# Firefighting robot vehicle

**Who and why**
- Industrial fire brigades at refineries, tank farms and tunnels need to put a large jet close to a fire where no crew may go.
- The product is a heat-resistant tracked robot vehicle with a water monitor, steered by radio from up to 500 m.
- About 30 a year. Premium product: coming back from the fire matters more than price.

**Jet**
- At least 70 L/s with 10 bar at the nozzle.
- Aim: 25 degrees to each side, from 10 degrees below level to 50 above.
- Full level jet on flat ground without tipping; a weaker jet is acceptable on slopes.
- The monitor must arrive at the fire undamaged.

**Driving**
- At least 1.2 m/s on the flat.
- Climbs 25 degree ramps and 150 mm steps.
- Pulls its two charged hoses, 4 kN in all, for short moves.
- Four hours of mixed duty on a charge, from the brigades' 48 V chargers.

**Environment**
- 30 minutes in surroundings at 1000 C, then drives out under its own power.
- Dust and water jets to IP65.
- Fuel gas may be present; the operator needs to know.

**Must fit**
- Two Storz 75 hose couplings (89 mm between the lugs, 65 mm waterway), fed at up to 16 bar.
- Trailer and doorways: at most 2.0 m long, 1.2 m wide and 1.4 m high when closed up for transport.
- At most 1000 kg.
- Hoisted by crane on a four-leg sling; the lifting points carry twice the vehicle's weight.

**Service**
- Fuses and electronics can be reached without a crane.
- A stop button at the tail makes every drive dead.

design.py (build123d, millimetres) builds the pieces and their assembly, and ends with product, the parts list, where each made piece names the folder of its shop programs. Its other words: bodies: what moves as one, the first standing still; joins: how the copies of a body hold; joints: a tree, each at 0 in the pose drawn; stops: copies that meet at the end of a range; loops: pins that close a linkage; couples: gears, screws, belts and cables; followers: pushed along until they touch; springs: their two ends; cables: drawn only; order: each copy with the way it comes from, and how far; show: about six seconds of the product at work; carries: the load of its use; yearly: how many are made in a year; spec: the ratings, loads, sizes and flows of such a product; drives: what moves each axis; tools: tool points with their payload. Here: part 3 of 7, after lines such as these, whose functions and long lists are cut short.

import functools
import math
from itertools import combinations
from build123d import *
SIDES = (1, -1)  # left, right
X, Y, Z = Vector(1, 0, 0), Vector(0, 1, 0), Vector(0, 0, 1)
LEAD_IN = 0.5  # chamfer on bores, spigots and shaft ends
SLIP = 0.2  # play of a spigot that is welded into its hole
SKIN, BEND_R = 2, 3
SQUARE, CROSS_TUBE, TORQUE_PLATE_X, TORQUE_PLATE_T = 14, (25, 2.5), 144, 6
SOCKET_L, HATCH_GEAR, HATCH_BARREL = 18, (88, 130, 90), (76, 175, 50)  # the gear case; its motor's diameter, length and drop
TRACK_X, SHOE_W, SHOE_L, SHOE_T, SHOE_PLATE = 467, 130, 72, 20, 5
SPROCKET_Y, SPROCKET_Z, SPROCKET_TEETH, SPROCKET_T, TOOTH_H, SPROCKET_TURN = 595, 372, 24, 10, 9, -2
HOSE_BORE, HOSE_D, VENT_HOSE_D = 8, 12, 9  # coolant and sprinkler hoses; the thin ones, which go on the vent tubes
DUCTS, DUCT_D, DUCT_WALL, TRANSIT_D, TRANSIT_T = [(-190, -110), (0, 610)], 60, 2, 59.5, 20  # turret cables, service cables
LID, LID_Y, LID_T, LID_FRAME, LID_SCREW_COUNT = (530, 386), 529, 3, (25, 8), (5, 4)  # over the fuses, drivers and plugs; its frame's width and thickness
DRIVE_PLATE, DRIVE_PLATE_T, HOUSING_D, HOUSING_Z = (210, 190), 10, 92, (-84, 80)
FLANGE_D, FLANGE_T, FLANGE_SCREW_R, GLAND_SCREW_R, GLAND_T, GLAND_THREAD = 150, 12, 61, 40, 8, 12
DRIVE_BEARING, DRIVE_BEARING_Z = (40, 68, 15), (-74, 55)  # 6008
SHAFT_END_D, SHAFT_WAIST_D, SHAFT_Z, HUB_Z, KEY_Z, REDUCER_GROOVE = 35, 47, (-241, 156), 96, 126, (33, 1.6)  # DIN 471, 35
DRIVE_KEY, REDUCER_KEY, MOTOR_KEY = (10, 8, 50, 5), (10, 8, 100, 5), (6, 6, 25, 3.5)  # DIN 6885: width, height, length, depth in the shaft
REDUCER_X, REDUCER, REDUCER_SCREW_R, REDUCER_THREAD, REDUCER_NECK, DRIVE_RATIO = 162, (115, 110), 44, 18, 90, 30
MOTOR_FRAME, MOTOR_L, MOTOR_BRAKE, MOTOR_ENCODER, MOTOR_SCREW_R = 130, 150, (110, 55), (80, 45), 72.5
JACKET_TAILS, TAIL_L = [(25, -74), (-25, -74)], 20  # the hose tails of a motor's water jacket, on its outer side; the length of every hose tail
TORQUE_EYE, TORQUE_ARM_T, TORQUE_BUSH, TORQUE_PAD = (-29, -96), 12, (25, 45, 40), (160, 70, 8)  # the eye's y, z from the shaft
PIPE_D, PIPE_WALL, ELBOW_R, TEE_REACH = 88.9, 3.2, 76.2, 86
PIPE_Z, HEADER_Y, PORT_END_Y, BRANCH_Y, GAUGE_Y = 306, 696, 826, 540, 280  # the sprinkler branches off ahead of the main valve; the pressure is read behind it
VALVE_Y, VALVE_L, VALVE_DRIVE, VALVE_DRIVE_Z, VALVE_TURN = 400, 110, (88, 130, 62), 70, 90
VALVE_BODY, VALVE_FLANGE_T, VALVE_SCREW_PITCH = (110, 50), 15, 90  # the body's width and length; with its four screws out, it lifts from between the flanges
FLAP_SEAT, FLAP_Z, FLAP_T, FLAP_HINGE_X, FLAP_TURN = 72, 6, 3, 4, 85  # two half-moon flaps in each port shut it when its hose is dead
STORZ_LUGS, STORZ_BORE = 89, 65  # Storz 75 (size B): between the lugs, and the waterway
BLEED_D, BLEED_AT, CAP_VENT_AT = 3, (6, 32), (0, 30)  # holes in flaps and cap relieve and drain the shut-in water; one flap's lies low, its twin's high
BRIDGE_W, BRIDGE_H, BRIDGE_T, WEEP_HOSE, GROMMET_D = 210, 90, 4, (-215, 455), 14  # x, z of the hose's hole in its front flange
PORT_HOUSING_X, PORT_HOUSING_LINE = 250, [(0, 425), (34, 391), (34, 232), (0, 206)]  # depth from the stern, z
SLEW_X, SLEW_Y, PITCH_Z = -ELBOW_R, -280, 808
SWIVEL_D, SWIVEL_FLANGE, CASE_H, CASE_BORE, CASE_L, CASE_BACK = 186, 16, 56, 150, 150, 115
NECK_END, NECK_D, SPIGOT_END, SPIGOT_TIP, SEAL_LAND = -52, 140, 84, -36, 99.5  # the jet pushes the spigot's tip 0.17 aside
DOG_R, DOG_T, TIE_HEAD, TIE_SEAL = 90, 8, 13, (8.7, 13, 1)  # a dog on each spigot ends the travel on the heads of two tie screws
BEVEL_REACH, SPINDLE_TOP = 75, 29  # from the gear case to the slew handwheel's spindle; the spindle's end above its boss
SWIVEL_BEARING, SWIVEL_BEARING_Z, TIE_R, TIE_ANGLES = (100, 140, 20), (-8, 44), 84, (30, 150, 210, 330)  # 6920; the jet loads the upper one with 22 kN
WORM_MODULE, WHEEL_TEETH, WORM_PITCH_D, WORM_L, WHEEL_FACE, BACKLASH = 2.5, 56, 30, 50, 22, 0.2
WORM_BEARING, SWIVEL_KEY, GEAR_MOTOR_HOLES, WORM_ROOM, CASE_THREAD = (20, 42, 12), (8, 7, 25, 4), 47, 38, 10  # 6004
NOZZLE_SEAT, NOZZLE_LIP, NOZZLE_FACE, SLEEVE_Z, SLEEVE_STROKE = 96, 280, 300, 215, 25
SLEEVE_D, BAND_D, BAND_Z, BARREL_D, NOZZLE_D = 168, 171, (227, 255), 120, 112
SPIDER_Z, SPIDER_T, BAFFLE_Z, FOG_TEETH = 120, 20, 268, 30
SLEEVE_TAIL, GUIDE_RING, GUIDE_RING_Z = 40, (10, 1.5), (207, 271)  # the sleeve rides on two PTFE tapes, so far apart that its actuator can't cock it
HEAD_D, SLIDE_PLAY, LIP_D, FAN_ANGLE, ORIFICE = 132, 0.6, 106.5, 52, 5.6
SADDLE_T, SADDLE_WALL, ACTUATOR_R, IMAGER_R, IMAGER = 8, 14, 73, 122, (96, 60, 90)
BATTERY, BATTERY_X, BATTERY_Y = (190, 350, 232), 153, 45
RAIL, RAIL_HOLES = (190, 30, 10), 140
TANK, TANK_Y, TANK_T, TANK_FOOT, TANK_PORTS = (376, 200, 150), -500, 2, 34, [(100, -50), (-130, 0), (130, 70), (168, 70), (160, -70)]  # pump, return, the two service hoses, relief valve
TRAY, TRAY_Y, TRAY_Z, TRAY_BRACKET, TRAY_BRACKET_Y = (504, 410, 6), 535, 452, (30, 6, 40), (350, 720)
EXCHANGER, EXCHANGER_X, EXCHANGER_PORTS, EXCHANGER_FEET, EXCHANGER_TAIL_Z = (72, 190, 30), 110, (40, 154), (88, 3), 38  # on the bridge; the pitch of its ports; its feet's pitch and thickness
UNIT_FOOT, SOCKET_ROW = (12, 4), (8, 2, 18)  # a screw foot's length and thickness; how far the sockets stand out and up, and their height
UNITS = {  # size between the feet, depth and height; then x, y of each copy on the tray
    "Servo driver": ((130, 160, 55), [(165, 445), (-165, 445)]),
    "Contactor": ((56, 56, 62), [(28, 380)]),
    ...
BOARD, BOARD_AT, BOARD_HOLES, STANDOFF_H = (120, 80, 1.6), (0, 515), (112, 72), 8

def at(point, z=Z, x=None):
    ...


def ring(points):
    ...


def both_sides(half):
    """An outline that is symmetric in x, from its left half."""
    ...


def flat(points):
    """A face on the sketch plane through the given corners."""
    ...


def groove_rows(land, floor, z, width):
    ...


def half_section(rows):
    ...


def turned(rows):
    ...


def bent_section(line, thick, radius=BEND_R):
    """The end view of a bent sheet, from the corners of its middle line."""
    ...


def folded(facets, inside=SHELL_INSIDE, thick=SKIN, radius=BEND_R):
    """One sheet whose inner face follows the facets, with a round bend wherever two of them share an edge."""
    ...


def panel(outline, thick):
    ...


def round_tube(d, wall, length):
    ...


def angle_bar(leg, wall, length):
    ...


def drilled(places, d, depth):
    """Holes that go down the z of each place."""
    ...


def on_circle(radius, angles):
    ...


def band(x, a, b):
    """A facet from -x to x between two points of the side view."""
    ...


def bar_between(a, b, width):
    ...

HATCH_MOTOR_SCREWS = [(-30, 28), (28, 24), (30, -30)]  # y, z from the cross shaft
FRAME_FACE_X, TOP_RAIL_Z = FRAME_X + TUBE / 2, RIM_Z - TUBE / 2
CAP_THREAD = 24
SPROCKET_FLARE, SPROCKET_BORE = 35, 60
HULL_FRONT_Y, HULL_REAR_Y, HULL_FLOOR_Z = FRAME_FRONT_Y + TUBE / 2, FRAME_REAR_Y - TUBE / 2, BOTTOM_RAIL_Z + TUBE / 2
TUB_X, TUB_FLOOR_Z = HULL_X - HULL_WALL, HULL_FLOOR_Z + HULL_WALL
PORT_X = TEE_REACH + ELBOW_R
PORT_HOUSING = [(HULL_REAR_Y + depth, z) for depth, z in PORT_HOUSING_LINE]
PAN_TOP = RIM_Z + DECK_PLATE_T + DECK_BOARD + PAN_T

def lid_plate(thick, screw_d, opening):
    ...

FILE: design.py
def make_service_lid():
    return lid_plate(LID_T, 6.6, Pos(DUCTS[1][0], DUCTS[1][1] - LID_Y) * Circle((DUCT_D + SLIP) / 2))


# ================================================================ the track drive

DRIVE_FACE_X = FRAME_FACE_X + DRIVE_PLATE_T

FLANGE_SCREWS, GLAND_SCREWS, MOTOR_SCREWS, REDUCER_SCREWS = (on_circle(r, range(45, 360, 90)) for r in (FLANGE_SCREW_R, GLAND_SCREW_R, MOTOR_SCREW_R, REDUCER_SCREW_R))
REDUCER_Z, REDUCER_FACE_X = REDUCER_X - DRIVE_FACE_X, REDUCER_X + REDUCER[0] / 2
REDUCER_ENDS = (REDUCER_Z - REDUCER[0] / 2, REDUCER_Z + REDUCER[0] / 2)  # between the shaft's circlip and its shoulder
SEAL = (40, 62, 7)
GLAND_Z = DRIVE_BEARING_Z[1] + DRIVE_BEARING[2]
HOUSING = [(SEAL[1], HOUSING_Z[0], 1), (HOUSING_D, HOUSING_Z[0], 1), (HOUSING_D, HOUSING_Z[1], LEAD_IN), (DRIVE_BEARING[1], HOUSING_Z[1], LEAD_IN), (DRIVE_BEARING[1], DRIVE_BEARING_Z[0]), (SEAL[1], DRIVE_BEARING_Z[0])]
PACKING, PACKING_SEAT = (38, 57, 10), 56  # squeezed between the 40 mm shaft and its seat
GLAND = [(60, GLAND_Z), (67.9, GLAND_Z, LEAD_IN), (67.9, HOUSING_Z[1]), (HOUSING_D, HOUSING_Z[1]), (HOUSING_D, HOUSING_Z[1] + GLAND_T, 1), (42, HOUSING_Z[1] + GLAND_T, LEAD_IN), (42, GLAND_Z + 2 + PACKING[2]), (PACKING_SEAT, GLAND_Z + 2 + PACKING[2]), (PACKING_SEAT, GLAND_Z + 2), (60, GLAND_Z + 2)]
SHAFT_WAIST = (DRIVE_BEARING_Z[0] + DRIVE_BEARING[2], DRIVE_BEARING_Z[1])
DRIVE_SHAFT = [(0, SHAFT_Z[0]), (SHAFT_END_D - 0.05, SHAFT_Z[0], 1), *groove_rows(SHAFT_END_D - 0.05, REDUCER_GROOVE[0], REDUCER_ENDS[0] - REDUCER_GROOVE[1] / 2, REDUCER_GROOVE[1]), (SHAFT_END_D - 0.05, REDUCER_ENDS[1]), (40.01, REDUCER_ENDS[1], LEAD_IN), (40.01, SHAFT_WAIST[0]), (SHAFT_WAIST_D, SHAFT_WAIST[0]), (SHAFT_WAIST_D, SHAFT_WAIST[1]), (40.01, SHAFT_WAIST[1]), (40.01, HUB_Z, 1), (SHAFT_END_D - 0.05, HUB_Z), (SHAFT_END_D - 0.05, SHAFT_Z[1] - 0.5, 1), (0, SHAFT_Z[1] - 0.5)]
SPROCKET_FACE_Z = TRACK_X - SPROCKET_T / 2 - DRIVE_FACE_X
SPROCKET_HUB = [(SHAFT_END_D, HUB_Z, LEAD_IN), (72, HUB_Z, 1), (72, SPROCKET_FACE_Z), (SPROCKET_BORE, SPROCKET_FACE_Z), (SPROCKET_BORE, SHAFT_Z[1], 1), (SHAFT_END_D, SHAFT_Z[1], LEAD_IN)]


def bolt_plate(outline, bore, screws, screw_d, thick):
    with BuildPart() as piece:
        with BuildSketch():
            add(outline)
            Circle(bore / 2, mode=Mode.SUBTRACT)
            with Locations(screws):
                Circle(screw_d / 2, mode=Mode.SUBTRACT)
        extrude(amount=thick)
    return piece.part


def make_drive_plate():
    return bolt_plate(RectangleRounded(*DRIVE_PLATE, 8), HOUSING_D + SLIP, FLANGE_SCREWS, 10, DRIVE_PLATE_T)


def make_housing_flange():
    return bolt_plate(Circle(FLANGE_D / 2), HOUSING_D + SLIP, FLANGE_SCREWS, 11, FLANGE_T)


def make_bearing_housing():
    with BuildPart() as piece:
        revolve(half_section(HOUSING), Axis.Z)
        add(drilled([Pos(*p, HOUSING_Z[1]) for p in GLAND_SCREWS], 5, GLAND_THREAD), mode=Mode.SUBTRACT)
    return piece.part


def make_gland():
    with BuildPart() as piece:
        revolve(half_section(GLAND), Axis.Z)
        add(drilled([Pos(*p, HOUSING_Z[1] + GLAND_T) for p in GLAND_SCREWS], 5.5, GLAND_T), mode=Mode.SUBTRACT)
    return piece.part


def key_place(key, shaft_d, z):
    """The floor of a keyway on the shaft's +x side."""
    return at((shaft_d / 2 - key[3], 0, z), X, Z)


def make_key(key):
    with BuildPart() as piece:
        with BuildSketch():
            SlotOverall(key[2], key[0])
        extrude(amount=key[1])
    return piece.part


def keyway_reach(key, shaft_d):
    return shaft_d / 2 - key[3] + key[1] + 0.3


def hub_keyway(key, shaft_d):
    return Solid.make_box(keyway_reach(key, shaft_d), key[0], 1000, Plane((0, -key[0] / 2, -500)))


DRIVE_KEYS = [Rot(0, 0, turn) * key_place(DRIVE_KEY, SHAFT_END_D, KEY_Z) for turn in (0, 180)]  # the short sprocket hub takes two
REDUCER_KEY_SEAT = key_place(REDUCER_KEY, SHAFT_END_D, REDUCER_Z)


def make_drive_shaft():
    with BuildPart() as piece:
        revolve(half_section(DRIVE_SHAFT), Axis.Z)
        add(drilled([Pos(0, 0, DRIVE_SHAFT[-1][1])], 10, CAP_THREAD), mode=Mode.SUBTRACT)
        with BuildSketch(*DRIVE_KEYS):
            SlotOverall(DRIVE_KEY[2], DRIVE_KEY[0])
        with BuildSketch(REDUCER_KEY_SEAT):
            SlotOverall(REDUCER_KEY[2], REDUCER_KEY[0])
        extrude(amount=DRIVE_KEY[1], mode=Mode.SUBTRACT)
    return piece.part


BEARING_SPACER = [(60, SHAFT_WAIST[0] + 0.05, LEAD_IN), (67.8, SHAFT_WAIST[0] + 0.05, LEAD_IN), (67.8, SHAFT_WAIST[1] - 0.05, LEAD_IN), (60, SHAFT_WAIST[1] - 0.05, LEAD_IN)]


def make_bearing_spacer():
    return turned(BEARING_SPACER)


def make_shaft_sleeve():
    return make_ring(SHAFT_WAIST_D + 0.1, 58, SHAFT_WAIST[1] - SHAFT_WAIST[0] - 4)


def make_sprocket_hub():
    with BuildPart() as piece:
        revolve(half_section(SPROCKET_HUB), Axis.Z)
        with PolarLocations(0, 2):
            add(hub_keyway(DRIVE_KEY, SHAFT_END_D), mode=Mode.SUBTRACT)
    return piece.part


TORQUE_PIN_Z = SPROCKET_Z + TORQUE_EYE[1]
TORQUE_BUSH_X = REDUCER_FACE_X + (TORQUE_ARM_T - TORQUE_BUSH[2]) / 2
TORQUE_PIN = [(0, 0), (TORQUE_BUSH[0] - 0.1, 0, 1.5), (TORQUE_BUSH[0] - 0.1, TUB_X - TORQUE_BUSH_X, 1), (0, TUB_X - TORQUE_BUSH_X)]
REDUCER_HOLES = [at((side * REDUCER[0] / 2, y, z), side * X) for side in SIDES for y, z in REDUCER_SCREWS]


def make_torque_arm():
    with BuildPart() as piece:
        with BuildSketch():
            add(bar_between(TORQUE_EYE, (0, 0), TORQUE_BUSH[1] + 14))
            Circle(REDUCER[1] / 2)
            Circle(31, mode=Mode.SUBTRACT)
            with Locations(TORQUE_EYE):
                Circle(TORQUE_BUSH[1] / 2, mode=Mode.SUBTRACT)
            with Locations(REDUCER_SCREWS):
                Circle(5.25, mode=Mode.SUBTRACT)
        extrude(amount=TORQUE_ARM_T)
    return piece.part


def make_torque_bush():
    bore, outside, length = TORQUE_BUSH
    return turned([(bore, 0, LEAD_IN), (outside + 0.08, 0, 1), (outside + 0.08, length, 1), (bore, length, LEAD_IN)])


def make_torque_pad():
    """It stands in the corner of the tub's floor and side; the origin is on the pin."""
    length, high, thick = TORQUE_PAD
    with BuildPart() as piece:
        with BuildSketch():
            with Locations((0, TUB_FLOOR_Z + high / 2 - TORQUE_PIN_Z)):
                RectangleRounded(length, high, 5)
            Circle(TORQUE_BUSH[0] / 2, mode=Mode.SUBTRACT)
        extrude(amount=thick)
    return piece.part


def make_torque_pin():
    return turned(TORQUE_PIN)


def make_reducer():
    """Right-angle planetary gearbox: output along x, input toward -y."""
    with BuildPart() as piece:
        Box(REDUCER[0], REDUCER[1], REDUCER[1])
        fillet(piece.edges().filter_by(Axis.X).group_by(Axis.Z)[-1], 18)
        with BuildSketch(Plane.XZ.offset(REDUCER[1] / 2)):
            Circle(50)
        extrude(amount=REDUCER_NECK - REDUCER[1] / 2)
        with BuildSketch(Plane.XZ.offset(REDUCER_NECK)):
            RectangleRounded(MOTOR_FRAME, MOTOR_FRAME, 8)
            with Locations(MOTOR_SCREWS):
                Circle(4, mode=Mode.SUBTRACT)
        extrude(amount=-15)
        add(drilled(REDUCER_HOLES, 10, REDUCER_THREAD), mode=Mode.SUBTRACT)
        Cylinder(30.05, REDUCER[0], rotation=(0, 90, 0), mode=Mode.SUBTRACT)
        Cylinder(48.5, 16.2, rotation=(0, 90, 0), mode=Mode.SUBTRACT)
        add(drilled([at((0, -REDUCER_NECK, 0), -Y)], 34.1, REDUCER_NECK - 40), mode=Mode.SUBTRACT)
        add(drilled([at((0, 19.95 - REDUCER_NECK, 0), -Y)], 44.1, 10.1), mode=Mode.SUBTRACT)
    return piece.part


def make_reducer_output():
    half = REDUCER[0] / 2
    with BuildPart() as piece:
        revolve(half_section([(SHAFT_END_D, -half, 1), (60, -half), (60, -8), (96, -8), (96, 8), (60, 8), (60, half), (SHAFT_END_D, half, 1)]), Axis.Z)
        add(hub_keyway(DRIVE_KEY, SHAFT_END_D), mode=Mode.SUBTRACT)
    return piece.part


def make_reducer_input():
    with BuildPart() as piece:
        revolve(half_section([(22, 2), (34, 2), (34, 20), (44, 20), (44, 30), (34, 30), (34, 38), (12, 41.8), (0, 41.8), (0, 34.1), (22, 34.1)]), Axis.Z)
        Box(keyway_reach(MOTOR_KEY, 22), MOTOR_KEY[0], 34.1, align=(Align.MIN, Align.CENTER, Align.MIN), mode=Mode.SUBTRACT)
    return piece.part


def make_drive_motor():
    """The shaft leaves along +z from the flange's face."""
    with BuildPart() as piece:
        with BuildSketch():
            RectangleRounded(MOTOR_FRAME, MOTOR_FRAME, 8)
            with Locations(MOTOR_SCREWS):
                Circle(4.5, mode=Mode.SUBTRACT)
        extrude(amount=-12)
        with BuildSketch(Plane.XY.offset(-12)):
            Rectangle(MOTOR_FRAME - 2, MOTOR_FRAME - 2)
            Rectangle(MOTOR_FRAME - 4, MOTOR_FRAME - 4, rotation=45, mode=Mode.INTERSECT)
        extrude(amount=12 - MOTOR_L)
        with Locations((0, JACKET_TAILS[0][1] + 4, -MOTOR_L)):
            Box(70, 26, 30, align=(Align.CENTER, Align.CENTER, Align.MIN))  # the water jacket's header
        add(drilled([Pos(*p, -MOTOR_L) for p in JACKET_TAILS], HOSE_BORE, TAIL_L))
        revolve(half_section([(0, 0), (22.1, 0), (22.1, -19.9), (71, -19.9), (71, 19.9 - MOTOR_L), (22.1, 19.9 - MOTOR_L), (22.1, -MOTOR_L), (0, -MOTOR_L)]), Axis.Z, mode=Mode.SUBTRACT)
    return piece.part


def make_motor_rotor():
    end = -MOTOR_L - MOTOR_BRAKE[1] - 10
    with BuildPart() as piece:
        revolve(half_section([(0, 34), (22, 34, 1), (22, -20), (70, -20), (70, 20 - MOTOR_L), (22, 20 - MOTOR_L), (22, end), (0, end)]), Axis.Z)
        with BuildSketch(key_place(MOTOR_KEY, 22, 18)):
            SlotOverall(MOTOR_KEY[2], MOTOR_KEY[0])
        extrude(amount=MOTOR_KEY[1])
    return piece.part


def make_motor_brake():
    with BuildPart() as piece:
        revolve(half_section([(22.2, -MOTOR_L), (MOTOR_BRAKE[0], -MOTOR_L), (MOTOR_BRAKE[0], -MOTOR_L - MOTOR_BRAKE[1], 3), (22.2, -MOTOR_L - MOTOR_BRAKE[1])]), Axis.Z)
        with Locations((0, MOTOR_BRAKE[0] / 2, -MOTOR_L - MOTOR_BRAKE[1] / 2)):
            Box(56, 26, 36)  # power and brake socket
    return piece.part


def make_motor_encoder():
    top = -MOTOR_L - MOTOR_BRAKE[1]
    with BuildPart() as piece:
        revolve(half_section([(22.2, top), (MOTOR_ENCODER[0], top), (MOTOR_ENCODER[0], top - MOTOR_ENCODER[1], 4), (0, top - MOTOR_ENCODER[1]), (0, top - 11), (22.2, top - 11)]), Axis.Z)
        with Locations((0, MOTOR_ENCODER[0] / 2, top - 25)):
            Cylinder(8, 20, rotation=(90, 0, 0))  # signal socket
    return piece.part


# ================================================================ fire water

PIPE_BORE = PIPE_D - 2 * PIPE_WALL
SLEW_FLANGE_Z = PITCH_Z - 3 * ELBOW_R - SPIGOT_END
JOG = ELBOW_R * math.sqrt(0.5)  # how far the 45 degree elbow runs on, and the next one in x and in y
JOG_WAY, MAIN_END_Y = Vector(-1, -1, 0).normalized(), SLEW_Y + 2 * JOG
JOG_START = Vector(SLEW_X + JOG, SLEW_Y + JOG, PIPE_Z)
LOOP_X = ELBOW_R + SPIGOT_END - NECK_END
SUPPLY_END_Y, BRIDGE_Z = VALVE_Y + VALVE_L / 2, SLEW_FLANGE_Z - SWIVEL_FLANGE
EXCHANGER_SCREWS = [Pos(EXCHANGER_X + side * EXCHANGER_FEET[0] / 2, 0) for side in SIDES]
BRIDGE_HOLE = at((WEEP_HOSE[0], -BRIDGE_W / 2, WEEP_HOSE[1] - BRIDGE_Z), -Y)
GROMMET = [(VENT_HOSE_D, 2), (GROMMET_D + 4, 2, 1), (GROMMET_D + 4, 0), (GROMMET_D, 0), (GROMMET_D, -BRIDGE_T), (GROMMET_D + 0.6, -BRIDGE_T), (GROMMET_D - 1, -BRIDGE_T - 3), (VENT_HOSE_D, -BRIDGE_T - 3)]
PIPES = {
    "Supply pipe": HEADER_Y - TEE_REACH - SUPPLY_END_Y,
    "Water main": VALVE_Y - VALVE_L / 2 - MAIN_END_Y,
    "Riser": SLEW_FLANGE_Z + NECK_END - PIPE_Z - ELBOW_R,
    "Port pipe": PORT_END_Y - HEADER_Y - ELBOW_R,
    "Loop pipe": LOOP_X - ELBOW_R,
}
BRANCHES = {"Supply pipe": at((PIPE_D / 2, 0, BRANCH_Y - SUPPLY_END_Y), X), "Water main": at((PIPE_D / 2, 0, GAUGE_Y - MAIN_END_Y), X)}
WELD_BOSS = [(16, -3), (22, -3, LEAD_IN), (22, 0), (30, 0), (30, 18, 1), (16, 18)]  # tapped M16 x 1.5


def make_pipe(name):
    with BuildPart() as piece:
        add(round_tube(PIPE_D, PIPE_WALL, PIPES[name]))
        if name in BRANCHES:
            add(drilled([BRANCHES[name]], 22 + SLIP, PIPE_D / 2), mode=Mode.SUBTRACT)
    return piece.part


def make_weld_boss():
    return turned(WELD_BOSS)


def make_elbow(angle):
    """It starts along +z and bends toward +x."""
    with BuildPart() as piece:
        with BuildSketch():
            Circle(PIPE_D / 2)
            Circle(PIPE_BORE / 2, mode=Mode.SUBTRACT)
        revolve(axis=Axis((ELBOW_R, 0, 0), Y), revolution_arc=angle)
    return piece.part


def make_tee():
    with BuildPart() as piece:
        for d, mode in ((PIPE_D, Mode.ADD), (PIPE_BORE, Mode.SUBTRACT)):
            Cylinder(d / 2 + 0.05 * (mode == Mode.ADD), 2 * TEE_REACH, rotation=(0, 90, 0), mode=mode)
            Cylinder(d / 2 - 0.05 * (mode == Mode.SUBTRACT), TEE_REACH, rotation=(90, 0, 0), align=(Align.CENTER, Align.CENTER, Align.MIN), mode=mode)
    return piece.part


CLAW = [(STORZ_LUGS + wider, z) for wider, z in ((0, 17.2), (14, 17.2), (14, 22), (7.8, 22), (7.8, 27), (0, 27))]
CLAW_GROOVE = [(STORZ_LUGS + wider, z) for wider, z in ((8, 27), (8, 22), (14.2, 22), (14.2, 17), (-0.2, 17), (-0.2, 27))]


def make_coupling():
    with BuildPart() as piece:
        revolve(half_section([(PIPE_BORE, 0), (PIPE_D, 0), (PIPE_D, 8), (126, 12), (126, 27, 1), *CLAW_GROOVE, (STORZ_BORE, 27), (STORZ_BORE, 24), (FLAP_SEAT, 14), (PIPE_BORE, 14)]), Axis.Z)
        with Locations((0, 0, 19)), PolarLocations(63, 6):
            Box(8, 10, 12)
        with BuildSketch(Plane.XY.offset(FLAP_Z + FLAP_T)):  # the flaps' seat and its rib
            Circle(PIPE_D / 2)
            Circle(FLAP_SEAT / 2, mode=Mode.SUBTRACT)
            Rectangle(2 * FLAP_HINGE_X + 2, FLAP_SEAT + 2)
        extrude(amount=5)
        with Locations([(0, side * (FLAP_SEAT / 2 + 4), FLAP_Z + FLAP_T) for side in SIDES]):
            Box(4 * FLAP_HINGE_X, 5, FLAP_Z + 1, align=(Align.CENTER, Align.CENTER, Align.MAX))
        with Locations(FLAP_HINGES):
            Cylinder(1.55, PIPE_BORE - 1.3, rotation=(90, 0, 0), mode=Mode.SUBTRACT)
    return piece.part


FLAP_HINGES = [Rot(0, 0, turn) * Pos(FLAP_HINGE_X, 0, FLAP_Z) for turn in (0, 180)]


def make_flap():
    """It stands shut, and swings about y."""
    high = FLAP_SEAT + 2.6
    with BuildPart() as piece:
        with BuildSketch():
            with Locations((-FLAP_HINGE_X, 0)):
                Circle(FLAP_SEAT / 2 + 2.5)
            Rectangle(FLAP_SEAT, high, align=(Align.MIN, Align.CENTER), mode=Mode.INTERSECT)
            with Locations(BLEED_AT):
                Circle(BLEED_D / 2, mode=Mode.SUBTRACT)
        extrude(amount=FLAP_T)
        Cylinder(FLAP_T - 0.1, high, rotation=(90, 0, 0))
        Cylinder(1.5, PIPE_BORE - 1.5, rotation=(90, 0, 0))
    return piece.part


def make_hose_cap():
    with BuildPart() as piece:
        revolve(half_section([(0, 27), (126, 27), (126, 42, 4), (0, 42)]), Axis.Z)
        for turn in (0, 180):
            revolve(Rot(0, 0, turn) * half_section(CLAW), Axis.Z, 50)
        with Locations((0, 0, 45)):
            Box(90, 12, 6)
        with Locations(CAP_VENT_AT):
            Hole(BLEED_D / 2)
    return piece.part


VALVE_STEM = [(0, -52), (16, -52), (16, VALVE_DRIVE_Z + 10), (50, VALVE_DRIVE_Z + 10), (50, VALVE_DRIVE_Z + 22), (0, VALVE_DRIVE_Z + 22)]


VALVE_SCREWS = [(a * VALVE_SCREW_PITCH / 2, b * VALVE_SCREW_PITCH / 2) for a in SIDES for b in SIDES]


def valve_outline():
    with BuildSketch(mode=Mode.PRIVATE) as outline:
        RectangleRounded(VALVE_BODY[0], VALVE_BODY[0], 10)
        with Locations(VALVE_SCREWS):
            Circle(4.5, mode=Mode.SUBTRACT)
    return outline.sketch


def make_valve_flange():  # the O-ring in its face is left out
    length = (VALVE_L - VALVE_BODY[1]) / 2
    with BuildPart() as piece:
        extrude(valve_outline(), VALVE_FLANGE_T)
        Cylinder(PIPE_D / 2, length, align=(Align.CENTER, Align.CENTER, Align.MIN))
        Cylinder(PIPE_BORE / 2, 2 * length, mode=Mode.SUBTRACT)
    return piece.part


def make_main_valve():
    """Butterfly valve with its actuator on top; the water runs along y."""
    with BuildPart() as piece:
        extrude(Plane.XZ * valve_outline(), VALVE_BODY[1] / 2, both=True)
        Cylinder(20, VALVE_DRIVE_Z, align=(Align.CENTER, Align.CENTER, Align.MIN))
        with BuildSketch(Plane.XY.offset(VALVE_DRIVE_Z)):
            RectangleRounded(*VALVE_DRIVE[:2], 12)
        extrude(amount=VALVE_DRIVE[2])
        Cylinder(PIPE_BORE / 2, VALVE_L, rotation=(90, 0, 0), mode=Mode.SUBTRACT)
        revolve(half_section([(d and d + 0.1, z + play) for (d, z), play in zip(VALVE_STEM, (-0.05, -0.05, -0.05, -0.05, 0.05, 0.05))]), Axis.Z, mode=Mode.SUBTRACT)
    return piece.part


def make_valve_disc():
    """It stands shut."""
    with BuildPart() as piece:
        Sphere(PIPE_BORE / 2 - 0.03, rotation=(90, 0, 0))
        Box(PIPE_D, 8, PIPE_D, mode=Mode.INTERSECT)
        revolve(half_section(VALVE_STEM), Axis.Z)
    return piece.part


def make_bridge():
    """The slew swivel's flange is welded onto it, close to both its legs, which take the jet's moment to the tub's sides."""
    half = (BRIDGE_W - BRIDGE_T) / 2
    with BuildPart() as piece:
        extrude(Plane.YZ * bent_section([(-half, -BRIDGE_H), (-half, -BRIDGE_T / 2), (half, -BRIDGE_T / 2), (half, -BRIDGE_H)], BRIDGE_T, 5), TUB_X - 0.1, both=True)
        with BuildSketch(Pos(SLEW_X, 0)):
            Circle((NECK_D + SLIP) / 2)
            with Locations([(y, -x) for x, y in TIE_SCREWS]):
                Circle(6)
        extrude(amount=-BRIDGE_T, mode=Mode.SUBTRACT)
        add(drilled([BRIDGE_HOLE], GROMMET_D, BRIDGE_T) + drilled(EXCHANGER_SCREWS, 5, BRIDGE_T), mode=Mode.SUBTRACT)
    return piece.part


def make_port_housing():
    with BuildPart() as piece:
        add(folded([band(PORT_HOUSING_X, a, b) for a, b in zip(PORT_HOUSING, PORT_HOUSING[1:])], (0, HULL_REAR_Y, PIPE_Z)))
        add(drilled([at((side * PORT_X, PORT_HOUSING[1][0] + SKIN, PIPE_Z), Y) for side in SIDES], PIPE_D + 2 * SLIP, SKIN), mode=Mode.SUBTRACT)
    return piece.part


def make_port_cheek():
    return panel(flat(PORT_HOUSING), SKIN)


# ================================================================ the monitor

WORM_Z, WORM_Y = CASE_H / 2, (WORM_MODULE * WHEEL_TEETH + WORM_PITCH_D) / 2
WORM_LEAD = math.pi * WORM_MODULE
LEAD_ANGLE = math.degrees(math.atan(WORM_MODULE / WORM_PITCH_D))
TIE_SCREWS = on_circle(TIE_R, TIE_ANGLES)
GEAR_MOTOR_SCREWS = [(a * GEAR_MOTOR_HOLES / 2, b * GEAR_MOTOR_HOLES / 2) for a in SIDES for b in SIDES]
LOWER_TOP, UPPER_TOP = (z + SWIVEL_BEARING[2] for z in SWIVEL_BEARING_Z)
PILOT_D, CAP_TOP, RING_SEAT = CASE_BORE - 0.1, CASE_H + SWIVEL_FLANGE, SWIVEL_BEARING[1] + 0.04  # with retaining compound
O_RING, O_RING_Z, O_GROOVE = (95, 3), (-20.7, -31.5), (95.2, 4)  # squeezed by 20%
WEEP_HOLE = at((0, -NECK_D / 2, sum(O_RING_Z) / 2), -Y, X)  # what passes the first ring leaves here, and never reaches the bearings
WIPER, WIPER_Z, WIPER_GROOVE = (104, 3), UPPER_TOP + 4.5, 104.2  # a third O-ring keeps the spray out of the gears
SHOULDER_D, CAP_BORE, UNDERCUT = 108, 108.8, 2  # the jet pushes the shoulder 0.12 aside; the grinding wheel runs out before it
CLIP_TOP, RING_ROOM = SWIVEL_BEARING_Z[0], 126
NECK = [
    (PIPE_BORE, NECK_END), (PIPE_D, NECK_END), (PIPE_D, -45), (NECK_D, -31), (NECK_D, -SWIVEL_FLANGE), (SWIVEL_D, -SWIVEL_FLANGE, 1), (SWIVEL_D, 0, LEAD_IN), (PILOT_D, 0), (PILOT_D, LOWER_TOP, LEAD_IN),
    (RING_SEAT, LOWER_TOP, LEAD_IN), (RING_SEAT, CLIP_TOP), (RING_ROOM, CLIP_TOP), (RING_ROOM, CLIP_TOP - 5), (100, CLIP_TOP - 5, 1.5), (100, SPIGOT_TIP - 1), (PIPE_BORE, SPIGOT_TIP - 1),
]
SWIVEL_CAP = [(RING_SEAT, SWIVEL_BEARING_Z[1], LEAD_IN), (PILOT_D, SWIVEL_BEARING_Z[1], LEAD_IN), (PILOT_D, CASE_H), (SWIVEL_D, CASE_H, LEAD_IN), (SWIVEL_D, CAP_TOP, 1), (CAP_BORE, CAP_TOP, 1), (CAP_BORE, UPPER_TOP + 1), (RING_ROOM, UPPER_TOP + 1), (RING_ROOM, UPPER_TOP), (RING_SEAT, UPPER_TOP)]


SPIGOT = [
    (PIPE_BORE, SPIGOT_TIP), (SEAL_LAND, SPIGOT_TIP, 1), *[row for z in O_RING_Z[::-1] for row in groove_rows(SEAL_LAND, O_GROOVE[0], z, O_GROOVE[1])], (SEAL_LAND, CLIP_TOP - 3.15), (96.5, CLIP_TOP - 3.15), (96.5, CLIP_TOP), (100, CLIP_TOP),
    (100, UPPER_TOP - UNDERCUT), (99, UPPER_TOP - UNDERCUT), (99, UPPER_TOP),
    (SHOULDER_D, UPPER_TOP), *groove_rows(SHOULDER_D, WIPER_GROOVE, WIPER_Z, O_GROOVE[1]), (SHOULDER_D, CAP_TOP + 2, 1), (PIPE_D, CAP_TOP + 2), (PIPE_D, SPIGOT_END), (PIPE_BORE, SPIGOT_END),
]
WHEEL_TIP_D = WORM_MODULE * (WHEEL_TEETH + 2)
WHEEL_RIM = (WORM_Z - WHEEL_FACE / 2, WORM_Z + WHEEL_FACE / 2)
WORM_WHEEL = [(100.12, LOWER_TOP, LEAD_IN), (113, LOWER_TOP, LEAD_IN), (113, WHEEL_RIM[0]), (WHEEL_TIP_D, WHEEL_RIM[0]), (WHEEL_TIP_D, WHEEL_RIM[1]), (113, WHEEL_RIM[1]), (113, SWIVEL_BEARING_Z[1], LEAD_IN), (100.12, SWIVEL_BEARING_Z[1], LEAD_IN)]
WORM_TIP_D, WORM_ROOT_D = WORM_PITCH_D + 2 * WORM_MODULE, WORM_PITCH_D - 2.5 * WORM_MODULE
WORM_SHOULDER, UNIT_FLANGE_T, TANG = CASE_L / 2 - WORM_BEARING[2], 5, (5, 10)
WORM_SEAL, END_PLATE_T, KNOB_GAP = (14, 30, 7), 8, 11  # the lip seal in the end plate; from the gear case to the handwheel
KNOB_Z, KNOB_BORE, KNOB_PIN = -CASE_L / 2 - KNOB_GAP, 10, (3, 20, 7)  # the pin's diameter and length, and how far in it sits
WORM = [(0, KNOB_Z - 14), (KNOB_BORE - 0.06, KNOB_Z - 14, 0.8), (KNOB_BORE - 0.06, KNOB_Z), (WORM_SEAL[0], KNOB_Z, LEAD_IN), (WORM_SEAL[0], 1 - CASE_L / 2), (20.01, 1 - CASE_L / 2, LEAD_IN), (20.01, -WORM_SHOULDER), (23.5, -WORM_SHOULDER), (23.5, -WORM_L / 2), (WORM_TIP_D, -WORM_L / 2, 2), (WORM_TIP_D, WORM_L / 2, 2), (23.5, WORM_L / 2), (23.5, WORM_SHOULDER), (20.01, WORM_SHOULDER), (20.01, CASE_L / 2 - 1, LEAD_IN), (0, CASE_L / 2 - 1)]
WORM_GAP = WORM_LEAD / 2 - 2.5 * WORM_MODULE * math.tan(math.radians(20))  # the groove's width at its root
WORM_PLACE = at((0, WORM_Y, WORM_Z), X, Y)
WORM_ENDS = [WORM_PLACE * Pos(0, 0, CASE_L / 2), WORM_PLACE * Pos(0, 0, -CASE_L / 2) * Rot(180, 0, 0)]  # motor, handwheel
HOME_SWITCH = at((0, -SWIVEL_D / 2, WORM_Z), -Y, X)
HOME_FLAG, FLAG_THREAD = at((0, -WHEEL_TIP_D / 2, WORM_Z), -Y, X), 19  # a steel screw in the bronze rim, opposite the worm: the switch sees iron only, so not the teeth
HOME_GAP = 0.5  # from the switch's face to the teeth
HOME_REACH = (SWIVEL_D - WHEEL_TIP_D) / 2 - HOME_GAP
KNOB_HOLE = at((KNOB_BORE / 2, 0, KNOB_Z - KNOB_PIN[2]), X, Y)


def make_neck():
    with BuildPart() as piece:
        revolve(half_section(NECK), Axis.Z)
        add(drilled([Pos(*p) for p in TIE_SCREWS], 8, SWIVEL_FLANGE), mode=Mode.SUBTRACT)
        add(drilled([WEEP_HOLE], 5, NECK_D / 4), mode=Mode.SUBTRACT)
    return piece.part


def make_dog(travel):
    """Its middle lies on +x."""
    half = (TIE_ANGLES[1] - TIE_ANGLES[0] - travel[1] + travel[0]) / 2 - math.degrees(math.asin(TIE_HEAD / 2 / TIE_R))
    with BuildPart() as piece:
        with BuildSketch():
            add(flat([(0, 0), *on_circle(2 * DOG_R, (-half, half))]))
            Circle(DOG_R, mode=Mode.INTERSECT)
            Circle(SHOULDER_D / 2 + 2)
            Circle((PIPE_D + SLIP) / 2, mode=Mode.SUBTRACT)
        extrude(amount=DOG_T)
    return piece.part


def make_swivel_cap():
    with BuildPart() as piece:
        revolve(half_section(SWIVEL_CAP), Axis.Z)
        add(drilled([Pos(*p, CAP_TOP) for p in TIE_SCREWS], 9, SWIVEL_FLANGE), mode=Mode.SUBTRACT)
    return piece.part


def make_spigot():
    with BuildPart() as piece:
        revolve(half_section(SPIGOT), Axis.Z)
        with BuildSketch(key_place(SWIVEL_KEY, 100, WORM_Z)):
            SlotOverall(SWIVEL_KEY[2], SWIVEL_KEY[0])
        extrude(amount=SWIVEL_KEY[1], mode=Mode.SUBTRACT)
    return piece.part


def case_outline():
    with BuildSketch(mode=Mode.PRIVATE) as outline:
        Circle(SWIVEL_D / 2)
        Rectangle(CASE_L, CASE_BACK, align=(Align.CENTER, Align.MIN))
        fillet(outline.vertices().filter_by_position(Axis.Y, 40, 70), 9)
    return outline.sketch


def make_gear_case():
    with BuildPart() as piece:
        with BuildSketch():
            add(case_outline())
            Circle(CASE_BORE / 2, mode=Mode.SUBTRACT)
            with Locations(TIE_SCREWS):
                Circle(4.5, mode=Mode.SUBTRACT)
        extrude(amount=CASE_H)
        add(drilled(WORM_ENDS[:1], WORM_ROOM, CASE_L), mode=Mode.SUBTRACT)
        add(drilled([end * Pos(0, 0, 5) for end in WORM_ENDS], WORM_BEARING[1], WORM_BEARING[2] + 5), mode=Mode.SUBTRACT)
        add(drilled([end * Pos(*p) for end in WORM_ENDS for p in GEAR_MOTOR_SCREWS], 4, CASE_THREAD), mode=Mode.SUBTRACT)
        add(drilled([HOME_SWITCH], 12, 25), mode=Mode.SUBTRACT)
    return piece.part


def involute_outline(module, teeth, backlash):
    """A gap lies on +x."""
    pitch, base = module * teeth / 2, module * teeth / 2 * math.cos(math.radians(20))
    involute = lambda r: math.tan(math.acos(base / r)) - math.acos(base / r)
    half_gap = lambda r: (math.pi * module + 2 * backlash) / 4 / pitch + involute(r) - involute(pitch)
    radii = (pitch - 1.25 * module, pitch, pitch + module + 0.05)
    flanks = [[Vector(r * math.cos(a), r * math.sin(a)) for r in radii[::way] for a in [k * math.tau / teeth + way * half_gap(r)]] for k in range(teeth) for way in (-1, 1)]
    return Face(Wire([edge for a, b in ring(flanks) for edge in (Edge.make_three_point_arc(*a), Edge.make_line(a[-1], b[0]))]))


def make_worm_wheel():
    twist = math.degrees(WHEEL_FACE * math.tan(math.radians(LEAD_ANGLE)) / (WORM_MODULE * WHEEL_TEETH / 2))
    teeth = Solid.extrude_linear_with_rotation(involute_outline(WORM_MODULE, WHEEL_TEETH, BACKLASH), (0, 0, 0), (0, 0, WHEEL_FACE), twist)
    with BuildPart() as piece:
        with Locations(Pos(0, 0, WHEEL_RIM[0]) * Rot(0, 0, -twist / 2)):
            add(teeth)
        with Locations((0, 0, WORM_Z)):
            Cylinder(WORM_WHEEL[1][0] / 2, SWIVEL_BEARING_Z[1] - LOWER_TOP)
        revolve(half_section([(0, LOWER_TOP - 1), (WORM_WHEEL[0][0] + 3, LOWER_TOP - 1), (WORM_WHEEL[0][0], LOWER_TOP + LEAD_IN), (WORM_WHEEL[0][0], SWIVEL_BEARING_Z[1] - LEAD_IN), (WORM_WHEEL[0][0] + 3, SWIVEL_BEARING_Z[1] + 1), (0, SWIVEL_BEARING_Z[1] + 1)]), Axis.Z, mode=Mode.SUBTRACT)
        add(hub_keyway(SWIVEL_KEY, 100), mode=Mode.SUBTRACT)
        add(drilled([HOME_FLAG * Pos(0, 0, 1)], 5, FLAG_THREAD + 1), mode=Mode.SUBTRACT)
    return piece.part


def make_worm():
    """One start, right hand; its lead angle of 4.8 degrees locks the joint. The groove crosses +x at z = 0."""
    rise = WORM_TIP_D / 2 + 0.5 - WORM_ROOT_D / 2
    mouth = WORM_GAP / 2 + rise * math.tan(math.radians(20))
    groove = Plane.XZ * flat([(WORM_ROOT_D / 2, -WORM_GAP / 2), (WORM_ROOT_D / 2 + rise, -mouth), (WORM_ROOT_D / 2 + rise, mouth), (WORM_ROOT_D / 2, WORM_GAP / 2)])
    turn = Solid.sweep(groove, Wire([Edge.make_helix(WORM_LEAD, WORM_LEAD, WORM_PITCH_D / 2)]), is_frenet=True)
    with BuildPart() as piece:
        revolve(half_section(WORM), Axis.Z)
        for k in range(-4, 4):
            add(turn.moved(Pos(0, 0, (k + 0.25) * WORM_LEAD) * Rot(0, 0, 90)), mode=Mode.SUBTRACT)
        add(turn.moved(Pos(0, 0, -4.75 * WORM_LEAD) * Rot(0, 0, 90)), mode=Mode.SUBTRACT)
        with Locations((0, 0, CASE_L / 2)):
            Box(TANG[0] + 0.1, 2 * WORM_BEARING[0], 2 * TANG[1], mode=Mode.SUBTRACT)
        add(drilled([KNOB_HOLE], KNOB_PIN[0], KNOB_BORE), mode=Mode.SUBTRACT)
    return piece.part


def make_end_plate(thick=END_PLATE_T, bore=WORM_SEAL[1]):
    return bolt_plate(RectangleRounded(CASE_H, CASE_H, 4), bore, GEAR_MOTOR_SCREWS, 4.5, thick)


def make_gear_motor():
    """Its shaft leaves toward -z."""
    flange = make_end_plate(UNIT_FLANGE_T)
    with BuildPart() as piece:
        add(flange)
        revolve(half_section([(12.1, UNIT_FLANGE_T), (54, UNIT_FLANGE_T), (54, 55), (52, 55), (52, 145), (46, 145), (46, 168, 2), (0, 168), (0, 20), (20.1, 20), (20.1, 11.9), (12.1, 11.9)]), Axis.Z)
    return piece.part


def make_gear_motor_shaft():
    with BuildPart() as piece:
        revolve(half_section([(0, 1 - TANG[1]), (12, 1 - TANG[1], LEAD_IN), (12, 12), (20, 12), (20, 19.9), (0, 19.9)]), Axis.Z)
        with Locations([(side * (TANG[0] / 2 + 6), 0, 0) for side in SIDES]):
            Box(12, 14, 2 * TANG[1], align=(Align.CENTER, Align.CENTER, Align.MAX), mode=Mode.SUBTRACT)
    return piece.part


def make_handwheel():
    with BuildPart() as piece:
        revolve(half_section([(KNOB_BORE, 0), (20, 0), (20, 14), (50, 18), (50, 30, 3), (0, 30), (0, 17), (KNOB_BORE, 17)]), Axis.Z)
        add(drilled([at((KNOB_PIN[1], 0, KNOB_PIN[2]), X)], KNOB_PIN[0], 2 * KNOB_PIN[1]), mode=Mode.SUBTRACT)
        with PolarLocations(29, 6):
            Cylinder(8, 80, mode=Mode.SUBTRACT)
    return piece.part


BEVEL_OUTPUT = at((0, 0, BEVEL_REACH), -Y, X)  # in the gearbox, whose z runs along the worm
BEVEL_TOP = WORM_Z
SPINDLE_AT = (SLEW_X + WORM_Y, SLEW_Y + CASE_L / 2 + BEVEL_REACH)
KNOB_SEAT = SPINDLE_TOP - 14


def make_bevel_case():
    flange = make_end_plate(UNIT_FLANGE_T)
    with BuildPart() as piece:
        add(flange)
        revolve(half_section([(0, UNIT_FLANGE_T), (52, UNIT_FLANGE_T), (52, BEVEL_REACH + 22, 3), (0, BEVEL_REACH + 22)]), Axis.Z)
        with Locations(BEVEL_OUTPUT):
            Cylinder(18, BEVEL_TOP, align=(Align.CENTER, Align.CENTER, Align.MIN))
            add(turned([(0, 0), (31, 0), (31, 19.05), (16.1, 19.05), (16.1, BEVEL_TOP), (0, BEVEL_TOP)]), mode=Mode.SUBTRACT)
        revolve(half_section([(0, 0), (22.1, 0), (22.1, 40.05), (12.1, 40.05), (12.1, BEVEL_REACH - 19.05), (32, BEVEL_REACH - 19.05), (32, BEVEL_REACH + 16), (0, BEVEL_REACH + 16)]), Axis.Z, mode=Mode.SUBTRACT)
    return piece.part

def make_bevel_input():
    """Its slotted sleeve slides over the worm's cross pin."""
    with BuildPart() as piece:
        revolve(half_section([(KNOB_BORE, KNOB_GAP + 1, LEAD_IN), (22, KNOB_GAP + 1), (22, 40), (12, 40), (12, BEVEL_REACH - 19), (29.6, BEVEL_REACH - 19), (29.6, BEVEL_REACH - 15), (19.6, BEVEL_REACH - 10), (0, BEVEL_REACH - 10), (0, KNOB_GAP + 15), (KNOB_BORE, KNOB_GAP + 15)]), Axis.Z)
        Box(30, KNOB_PIN[0] + 0.1, 2 * (KNOB_GAP + KNOB_PIN[2] + KNOB_PIN[0]), mode=Mode.SUBTRACT)
    return piece.part


def make_bevel_output():
    with BuildPart() as piece:
        revolve(half_section([(0, 10), (19.6, 10), (29.6, 15), (29.6, 19), (16, 19), (16, BEVEL_TOP), (0, BEVEL_TOP)]), Axis.Z)
        with Locations((0, 0, BEVEL_TOP)):
            Box(TANG[0] + 0.2, 20, 16, mode=Mode.SUBTRACT)
    return piece.part


def make_feed_through():
    return turned([(KNOB_BORE + 0.05, -14), (16, -14), (16, 0), (26, 0), (26, 12, 1), (KNOB_BORE + 0.05, 12), (KNOB_BORE + 0.05, 8.05), (16.1, 8.05), (16.1, 3.95), (KNOB_BORE + 0.05, 3.95)])


def make_spindle():
    """z = 0 is the feed-through's seat; the tang stands in the bevel gearbox."""
    d, shoulder = KNOB_BORE - 0.06, SLEW_FLANGE_Z + WORM_Z + BEVEL_TOP + 1 - PAN_TOP - WELD_BOSS[-1][1]
    with BuildPart() as piece:
        revolve(half_section([(0, shoulder - 8), (d, shoulder - 8, 1), (d, 4), (16, 4), (16, 8), (d, 8), (d, SPINDLE_TOP, 0.8), (0, SPINDLE_TOP)]), Axis.Z)
        with Locations([(side * (TANG[0] / 2 + 6), 0, shoulder) for side in SIDES]):
            Box(12, 14, 10, align=(Align.CENTER, Align.CENTER, Align.MAX), mode=Mode.SUBTRACT)
        add(drilled([at((0, KNOB_BORE, KNOB_SEAT + KNOB_PIN[2]), Y)], KNOB_PIN[0], 2 * KNOB_BORE), mode=Mode.SUBTRACT)
    return piece.part


def make_home_switch():
    return turned([(0, -HOME_REACH), (12, -HOME_REACH), (12, 14), (9, 14), (9, 20), (0, 20)])


NOZZLE_THREAD = (NOZZLE_SEAT + 6, SPIDER_Z)  # M100 x 2
NOZZLE_FLANGE = [(PIPE_BORE, ELBOW_R), (PIPE_D, ELBOW_R), (PIPE_D, NOZZLE_SEAT - 8), (NOZZLE_D, NOZZLE_SEAT - 8, 1), (NOZZLE_D, NOZZLE_SEAT), (O_GROOVE[0], NOZZLE_SEAT), (O_GROOVE[0], NOZZLE_SEAT + O_GROOVE[1]), (100, NOZZLE_SEAT + O_GROOVE[1]), (100, SPIDER_Z, 1.5), (PIPE_BORE, SPIDER_Z)]
HEAD_Z, SPIDER_D = SLEEVE_Z + 22 + SLEEVE_STROKE, 96
TAIL_Z = SLEEVE_Z - SLEEVE_TAIL
SADDLE_Z, SADDLE_GROOVE = TAIL_Z - SADDLE_T, (NOZZLE_D - 4, 5.2)  # the saddle is turned upright and locked in its groove once the nozzle is screwed home
BARREL_GROOVE, HEAD_GROOVE = (groove_rows(d - SLIDE_PLAY, d - 2 * GUIDE_RING[1], z, GUIDE_RING[0] + 0.2) for d, z in zip((BARREL_D, HEAD_D), GUIDE_RING_Z))
# The sleeve runs on the barrel and on the head. Drawn back, it lets the fan of water out over the fog teeth; run forward, its bore turns the fan into a straight jet.
NOZZLE_BODY = [
    (100, NOZZLE_SEAT, LEAD_IN), (NOZZLE_D, NOZZLE_SEAT, LEAD_IN), *groove_rows(NOZZLE_D, SADDLE_GROOVE[0], SADDLE_Z + SADDLE_T / 2, SADDLE_GROOVE[1]), (NOZZLE_D, TAIL_Z),
    (BARREL_D - SLIDE_PLAY, TAIL_Z, LEAD_IN), *BARREL_GROOVE, (BARREL_D - SLIDE_PLAY, HEAD_Z), (HEAD_D - SLIDE_PLAY, HEAD_Z, LEAD_IN), *HEAD_GROOVE, (HEAD_D - SLIDE_PLAY, NOZZLE_LIP, 1),
    (LIP_D, NOZZLE_LIP), (PIPE_BORE, BAFFLE_Z), (PIPE_BORE, SPIDER_Z + SPIDER_T), (SPIDER_D + 0.4, SPIDER_Z + SPIDER_T), (SPIDER_D + 0.4, SPIDER_Z + 4), (101, SPIDER_Z + 4), (101, SPIDER_Z), (100, SPIDER_Z),
]
FOG_Z, FOG_T, FOG_D, BAND_BORE, RING_TIGHT = NOZZLE_LIP + 4, 10, 158, 162, 0.1
NOZZLE_SLEEVE = [(BARREL_D, TAIL_Z, LEAD_IN), (HEAD_D, TAIL_Z, 1), (HEAD_D, SLEEVE_Z), (BAND_BORE - 1, SLEEVE_Z, 1), (BAND_BORE - 1, BAND_Z[0]), (BAND_BORE + RING_TIGHT, BAND_Z[0]), (BAND_BORE + RING_TIGHT, BAND_Z[1]), (SLEEVE_D, BAND_Z[1]), (SLEEVE_D, NOZZLE_FACE, 2), (FOG_D, NOZZLE_FACE, LEAD_IN), (FOG_D, FOG_Z), (HEAD_D, FOG_Z, 1), (HEAD_D, HEAD_Z - SLEEVE_STROKE), (BARREL_D, HEAD_Z - SLEEVE_STROKE, 1)]
BAND = [(BAND_BORE, BAND_Z[0], LEAD_IN), (BAND_D, BAND_Z[0], 1), (BAND_D, BAND_Z[1], 1), (BAND_BORE, BAND_Z[1], LEAD_IN)]
FOG_RING = [(HEAD_D + 0.5, FOG_Z), (FOG_D + RING_TIGHT, FOG_Z, LEAD_IN), (FOG_D + RING_TIGHT, NOZZLE_FACE), (154, NOZZLE_FACE), (146, FOG_Z + FOG_T), (HEAD_D + 0.5, FOG_Z + FOG_T)]
FOG_NOTCH_R, FOG_NOTCH_D = 68.5, 8
STEM_D, STEM_IN, BAFFLE_THREAD, BAFFLE_D = 22, 28, 34, 114
STEM = [(0, SPIDER_Z), (16, SPIDER_Z, 1.2), (16, SPIDER_Z + SPIDER_T - 3), (13, SPIDER_Z + SPIDER_T - 3), (13, SPIDER_Z + SPIDER_T), (STEM_D, SPIDER_Z + SPIDER_T), (STEM_D, BAFFLE_Z), (13, BAFFLE_Z), (13, BAFFLE_Z + 4), (16, BAFFLE_Z + 4), (16, BAFFLE_Z + STEM_IN, 1.2), (0, BAFFLE_Z + STEM_IN)]
FAN_SLOPE = math.tan(math.radians(FAN_ANGLE))
FAN_APEX_Z = NOZZLE_LIP + ORIFICE / math.sin(math.radians(FAN_ANGLE)) - LIP_D / 2 / FAN_SLOPE  # of the baffle's cone
BAFFLE = [
    (0, BAFFLE_Z), (round(2 * (BAFFLE_Z - FAN_APEX_Z) * FAN_SLOPE, 1), BAFFLE_Z), (BAFFLE_D, round(FAN_APEX_Z + BAFFLE_D / 2 / FAN_SLOPE, 1)), (BAFFLE_D, BAFFLE_Z + 28), (96, BAFFLE_Z + 39), (74, BAFFLE_Z + 47), (50, BAFFLE_Z + 52),
    (46, BAFFLE_Z + 52), (46, BAFFLE_Z + 57, 1), (36, BAFFLE_Z + 57), (36, BAFFLE_Z + 62, 1), (20, BAFFLE_Z + 62), (20, BAFFLE_Z + 76, 2), (10, BAFFLE_Z + 76), (10, BAFFLE_Z + 71), (0, BAFFLE_Z + 71),
]
ROD_HOLE, ROD_THREAD, ROD_REACH = at((-ACTUATOR_R, 0, SLEEVE_Z), -Z), 14, SLEEVE_Z - SADDLE_Z
IMAGER_SCREWS, IMAGER_LENSES = [(side * 40, IMAGER_R + 22) for side in SIDES], [(side * 21, IMAGER_R - 5) for side in SIDES]
SADDLE_SCREWS = [Rot(0, 0, turn) * at((0, -NOZZLE_D / 2 - SADDLE_WALL, SADDLE_T / 2), -Y, X) for turn in range(0, 360, 120)]


def make_nozzle_flange():
    return turned(NOZZLE_FLANGE)


def make_nozzle_body():
    return turned(NOZZLE_BODY)


def make_guide_ring(d):
    """A length of tape that is laid round its groove."""
    with BuildPart() as piece:
        with BuildSketch():
            Circle(d / 2 - 0.04)
            Circle(d / 2 - GUIDE_RING[1], mode=Mode.SUBTRACT)
            Rectangle(d, 2, align=(Align.MIN, Align.CENTER), mode=Mode.SUBTRACT)
        extrude(amount=GUIDE_RING[0] / 2, both=True)
    return piece.part


def make_nozzle_sleeve():
    with BuildPart() as piece:
        revolve(half_section(NOZZLE_SLEEVE), Axis.Z)
        add(drilled([ROD_HOLE], 6, ROD_THREAD), mode=Mode.SUBTRACT)
    return piece.part


def make_band():
    return turned(BAND)


def make_fog_ring():
    with BuildPart() as piece:
        revolve(half_section(FOG_RING), Axis.Z)
        with Locations((0, 0, FOG_Z)), PolarLocations(FOG_NOTCH_R, FOG_TEETH):
            Cylinder(FOG_NOTCH_D / 2, 2 * FOG_T, mode=Mode.SUBTRACT)
    return piece.part


def make_spider():
    with BuildPart() as piece:
        with BuildSketch():
            Circle(SPIDER_D / 2)
            Circle(PIPE_BORE / 2 - 2, mode=Mode.SUBTRACT)
            Circle(15)
            with PolarLocations(SPIDER_D / 4, 3):
                Rectangle(SPIDER_D / 2 - 10, 8)
            Circle(8, mode=Mode.SUBTRACT)
        extrude(amount=SPIDER_T)
    return piece.part


def make_stem():
    return turned(STEM)


def make_baffle():
    with BuildPart() as piece:
        revolve(half_section(BAFFLE), Axis.Z)
        add(drilled([at((0, 0, BAFFLE_Z), -Z)], 16, BAFFLE_THREAD), mode=Mode.SUBTRACT)
    return piece.part


def make_saddle():
    """It carries the imager and the sleeve's actuator, and is the sleeve's rear stop."""
    with BuildPart() as piece:
        with BuildSketch():
            Circle(NOZZLE_D / 2 + SADDLE_WALL)
            RectangleRounded(IMAGER[0], 2 * IMAGER_R + IMAGER[1] + 4, 6)
            with Locations((0, -NOZZLE_D / 2)):
                Rectangle(2 * NOZZLE_D, 2 * IMAGER_R, align=(Align.CENTER, Align.MAX), mode=Mode.SUBTRACT)
                Rectangle(2 * NOZZLE_D, NOZZLE_D / 2, align=(Align.CENTER, Align.MIN), mode=Mode.SUBTRACT)
            Circle(NOZZLE_D / 2 + SADDLE_WALL)
            with Locations((-ACTUATOR_R, 0)):
                Circle(16)
                Circle(8, mode=Mode.SUBTRACT)
            Circle(NOZZLE_D / 2 + 0.1, mode=Mode.SUBTRACT)
            with Locations(IMAGER_LENSES):
                Circle(16, mode=Mode.SUBTRACT)
            with Locations(IMAGER_SCREWS):
                Circle(2.75, mode=Mode.SUBTRACT)
        extrude(amount=SADDLE_T)
        add(drilled(SADDLE_SCREWS, 5, SADDLE_WALL + 1), mode=Mode.SUBTRACT)
    return piece.part


def make_imager():
    """Visible and thermal camera; z = 0 is its front face."""
    with BuildPart() as piece:
        with BuildSketch():
            with Locations((0, IMAGER_R)):
                RectangleRounded(*IMAGER[:2], 5)
        extrude(amount=-IMAGER[2])
        with Locations(IMAGER_LENSES):
            add(turned([(0, 0), (31, 0), (31, 40, 1), (24, 40), (22, 36), (0, 37)]))
        add(drilled([Pos(*p) for p in IMAGER_SCREWS], 5, 10), mode=Mode.SUBTRACT)
    return piece.part


def make_sleeve_actuator():
    """z = 0 is the shoulder behind its threaded nose."""
    return turned([(8.1, SADDLE_T - 0.5), (16, SADDLE_T - 0.5), (16, 0), (30, 0), (30, -100, 2), (0, -100), (0, -45), (8.1, -45)])


def make_sleeve_rod():
    return turned([(0, -44.9), (8, -44.9), (8, ROD_REACH), (6, ROD_REACH), (6, ROD_REACH + 10), (0, ROD_REACH + 10)])


def make_hatch_motor():
    """Worm gear motor with a square hollow output along z; its motor points to -x."""
    (wide, high, thick), (d, length, drop) = HATCH_GEAR, HATCH_BARREL
    with BuildPart() as piece:
        with BuildSketch():
            with Locations((0, 40 - high / 2)):
                RectangleRounded(wide, high, 12)
            Circle(21.05, mode=Mode.SUBTRACT)
        extrude(amount=thick)
        with Locations((0, 0, thick / 2)):
            Cylinder(35.05, 24.1, mode=Mode.SUBTRACT)
        with Locations(at((2 - wide / 2, -drop, thick / 2), -X)):
            add(turned([(0, 0), (d - 6, 0), (d - 6, 55), (d, 55), (d, length, 3), (0, length)]))
        add(drilled([at((*p, 0), -Z) for p in HATCH_MOTOR_SCREWS], 8, 14), mode=Mode.SUBTRACT)
    return piece.part


def make_hatch_motor_output():
    thick = HATCH_GEAR[2]
    with BuildPart() as piece:
        revolve(half_section([(0, 0), (42, 0), (42, thick / 2 - 12), (70, thick / 2 - 12), (70, thick / 2 + 12), (42, thick / 2 + 12), (42, thick), (0, thick)]), Axis.Z)
        with BuildSketch():
            RectangleRounded(CROSS_TUBE[0] + 0.3, CROSS_TUBE[0] + 0.3, 1)
        extrude(amount=thick, mode=Mode.SUBTRACT)
    return piece.part


# ================================================================ battery, cold store, electronics

RAIL_TOP = TUB_FLOOR_Z + RAIL[2]
BATTERY_FOOT_Y, TANK_FOOT_X = BATTERY[1] / 2 + 10, TANK[0] / 2 + TANK_T + TANK_FOOT - 14
TRAY_TOP, TRAY_SCREW_X = TRAY_Z + TRAY[2], TUB_X - 15
TRAY_BRACKET_HOLE = at((TUB_X - TRAY_SCREW_X, TRAY_BRACKET[1], TRAY_BRACKET[2] / 2), Y)
BOARD_SCREWS = [(a * BOARD_HOLES[0] / 2, b * BOARD_HOLES[1] / 2) for a in SIDES for b in SIDES]


def unit_places(name):
    return [Pos(x, y, TRAY_TOP) for x, y in UNITS[name][1]]


def unit_feet(name):
    return [(side * (UNITS[name][0][0] + UNIT_FOOT[0]) / 2, 0) for side in SIDES]


UNIT_SCREWS = [place * Pos(*foot, UNIT_FOOT[1]) for name in UNITS for place in unit_places(name) for foot in unit_feet(name)]


def make_floor_rail():
    with BuildPart() as piece:
        with BuildSketch():
            Rectangle(*RAIL[:2])
            with GridLocations(RAIL_HOLES, 0, 2, 1):
                Circle(3, mode=Mode.SUBTRACT)
        extrude(amount=RAIL[2])
    return piece.part


def make_battery():
    with BuildPart() as piece:
        with BuildSketch():
            Rectangle(BATTERY[0], BATTERY[1] + 40)
            with GridLocations(RAIL_HOLES, 2 * BATTERY_FOOT_Y, 2, 2):
                Circle(3.3, mode=Mode.SUBTRACT)
        extrude(amount=4)
        with BuildSketch():
            RectangleRounded(*BATTERY[:2], 6)
        extrude(amount=BATTERY[2])
        with Locations((0, 0, BATTERY[2])), GridLocations(0, BATTERY[1] - 70, 1, 2):
            Box(30, 30, 24, align=(Align.CENTER, Align.CENTER, Align.MIN))  # keyed pole plugs
    return piece.part


def make_tank_trough():
    y, low = (TANK[1] - TANK_T) / 2, TANK_T / 2
    with BuildPart() as piece:
        extrude(Plane.YZ * bent_section([(-y, TANK[2]), (-y, low), (y, low), (y, TANK[2])], TANK_T), TANK[0] / 2, both=True)
        fillet(piece.edges().filter_by(Axis.Y).group_by(Axis.Z)[-1], BEND_R)
    return piece.part


def make_tank_lid():
    x, low, top = (TANK[0] + TANK_T) / 2, TANK_T / 2, TANK[2] + TANK_T / 2
    with BuildPart() as piece:
        extrude(Plane.XZ * bent_section(both_sides([(x + low + TANK_FOOT, low), (x, low), (x, top)]), TANK_T), TANK[1] / 2, both=True)
        add(drilled([Pos(*p, TANK[2] + TANK_T) for p in TANK_PORTS], 22 + SLIP, TANK_T), mode=Mode.SUBTRACT)
        add(drilled([Pos(a * TANK_FOOT_X, b * RAIL_HOLES / 2, TANK_T) for a in SIDES for b in SIDES], 6.6, TANK_T), mode=Mode.SUBTRACT)
    return piece.part


def make_tray_bracket():
    with BuildPart() as piece:
        add(angle_bar(*TRAY_BRACKET))
        add(drilled([TRAY_BRACKET_HOLE], 6, TRAY_BRACKET[1]), mode=Mode.SUBTRACT)
    return piece.part
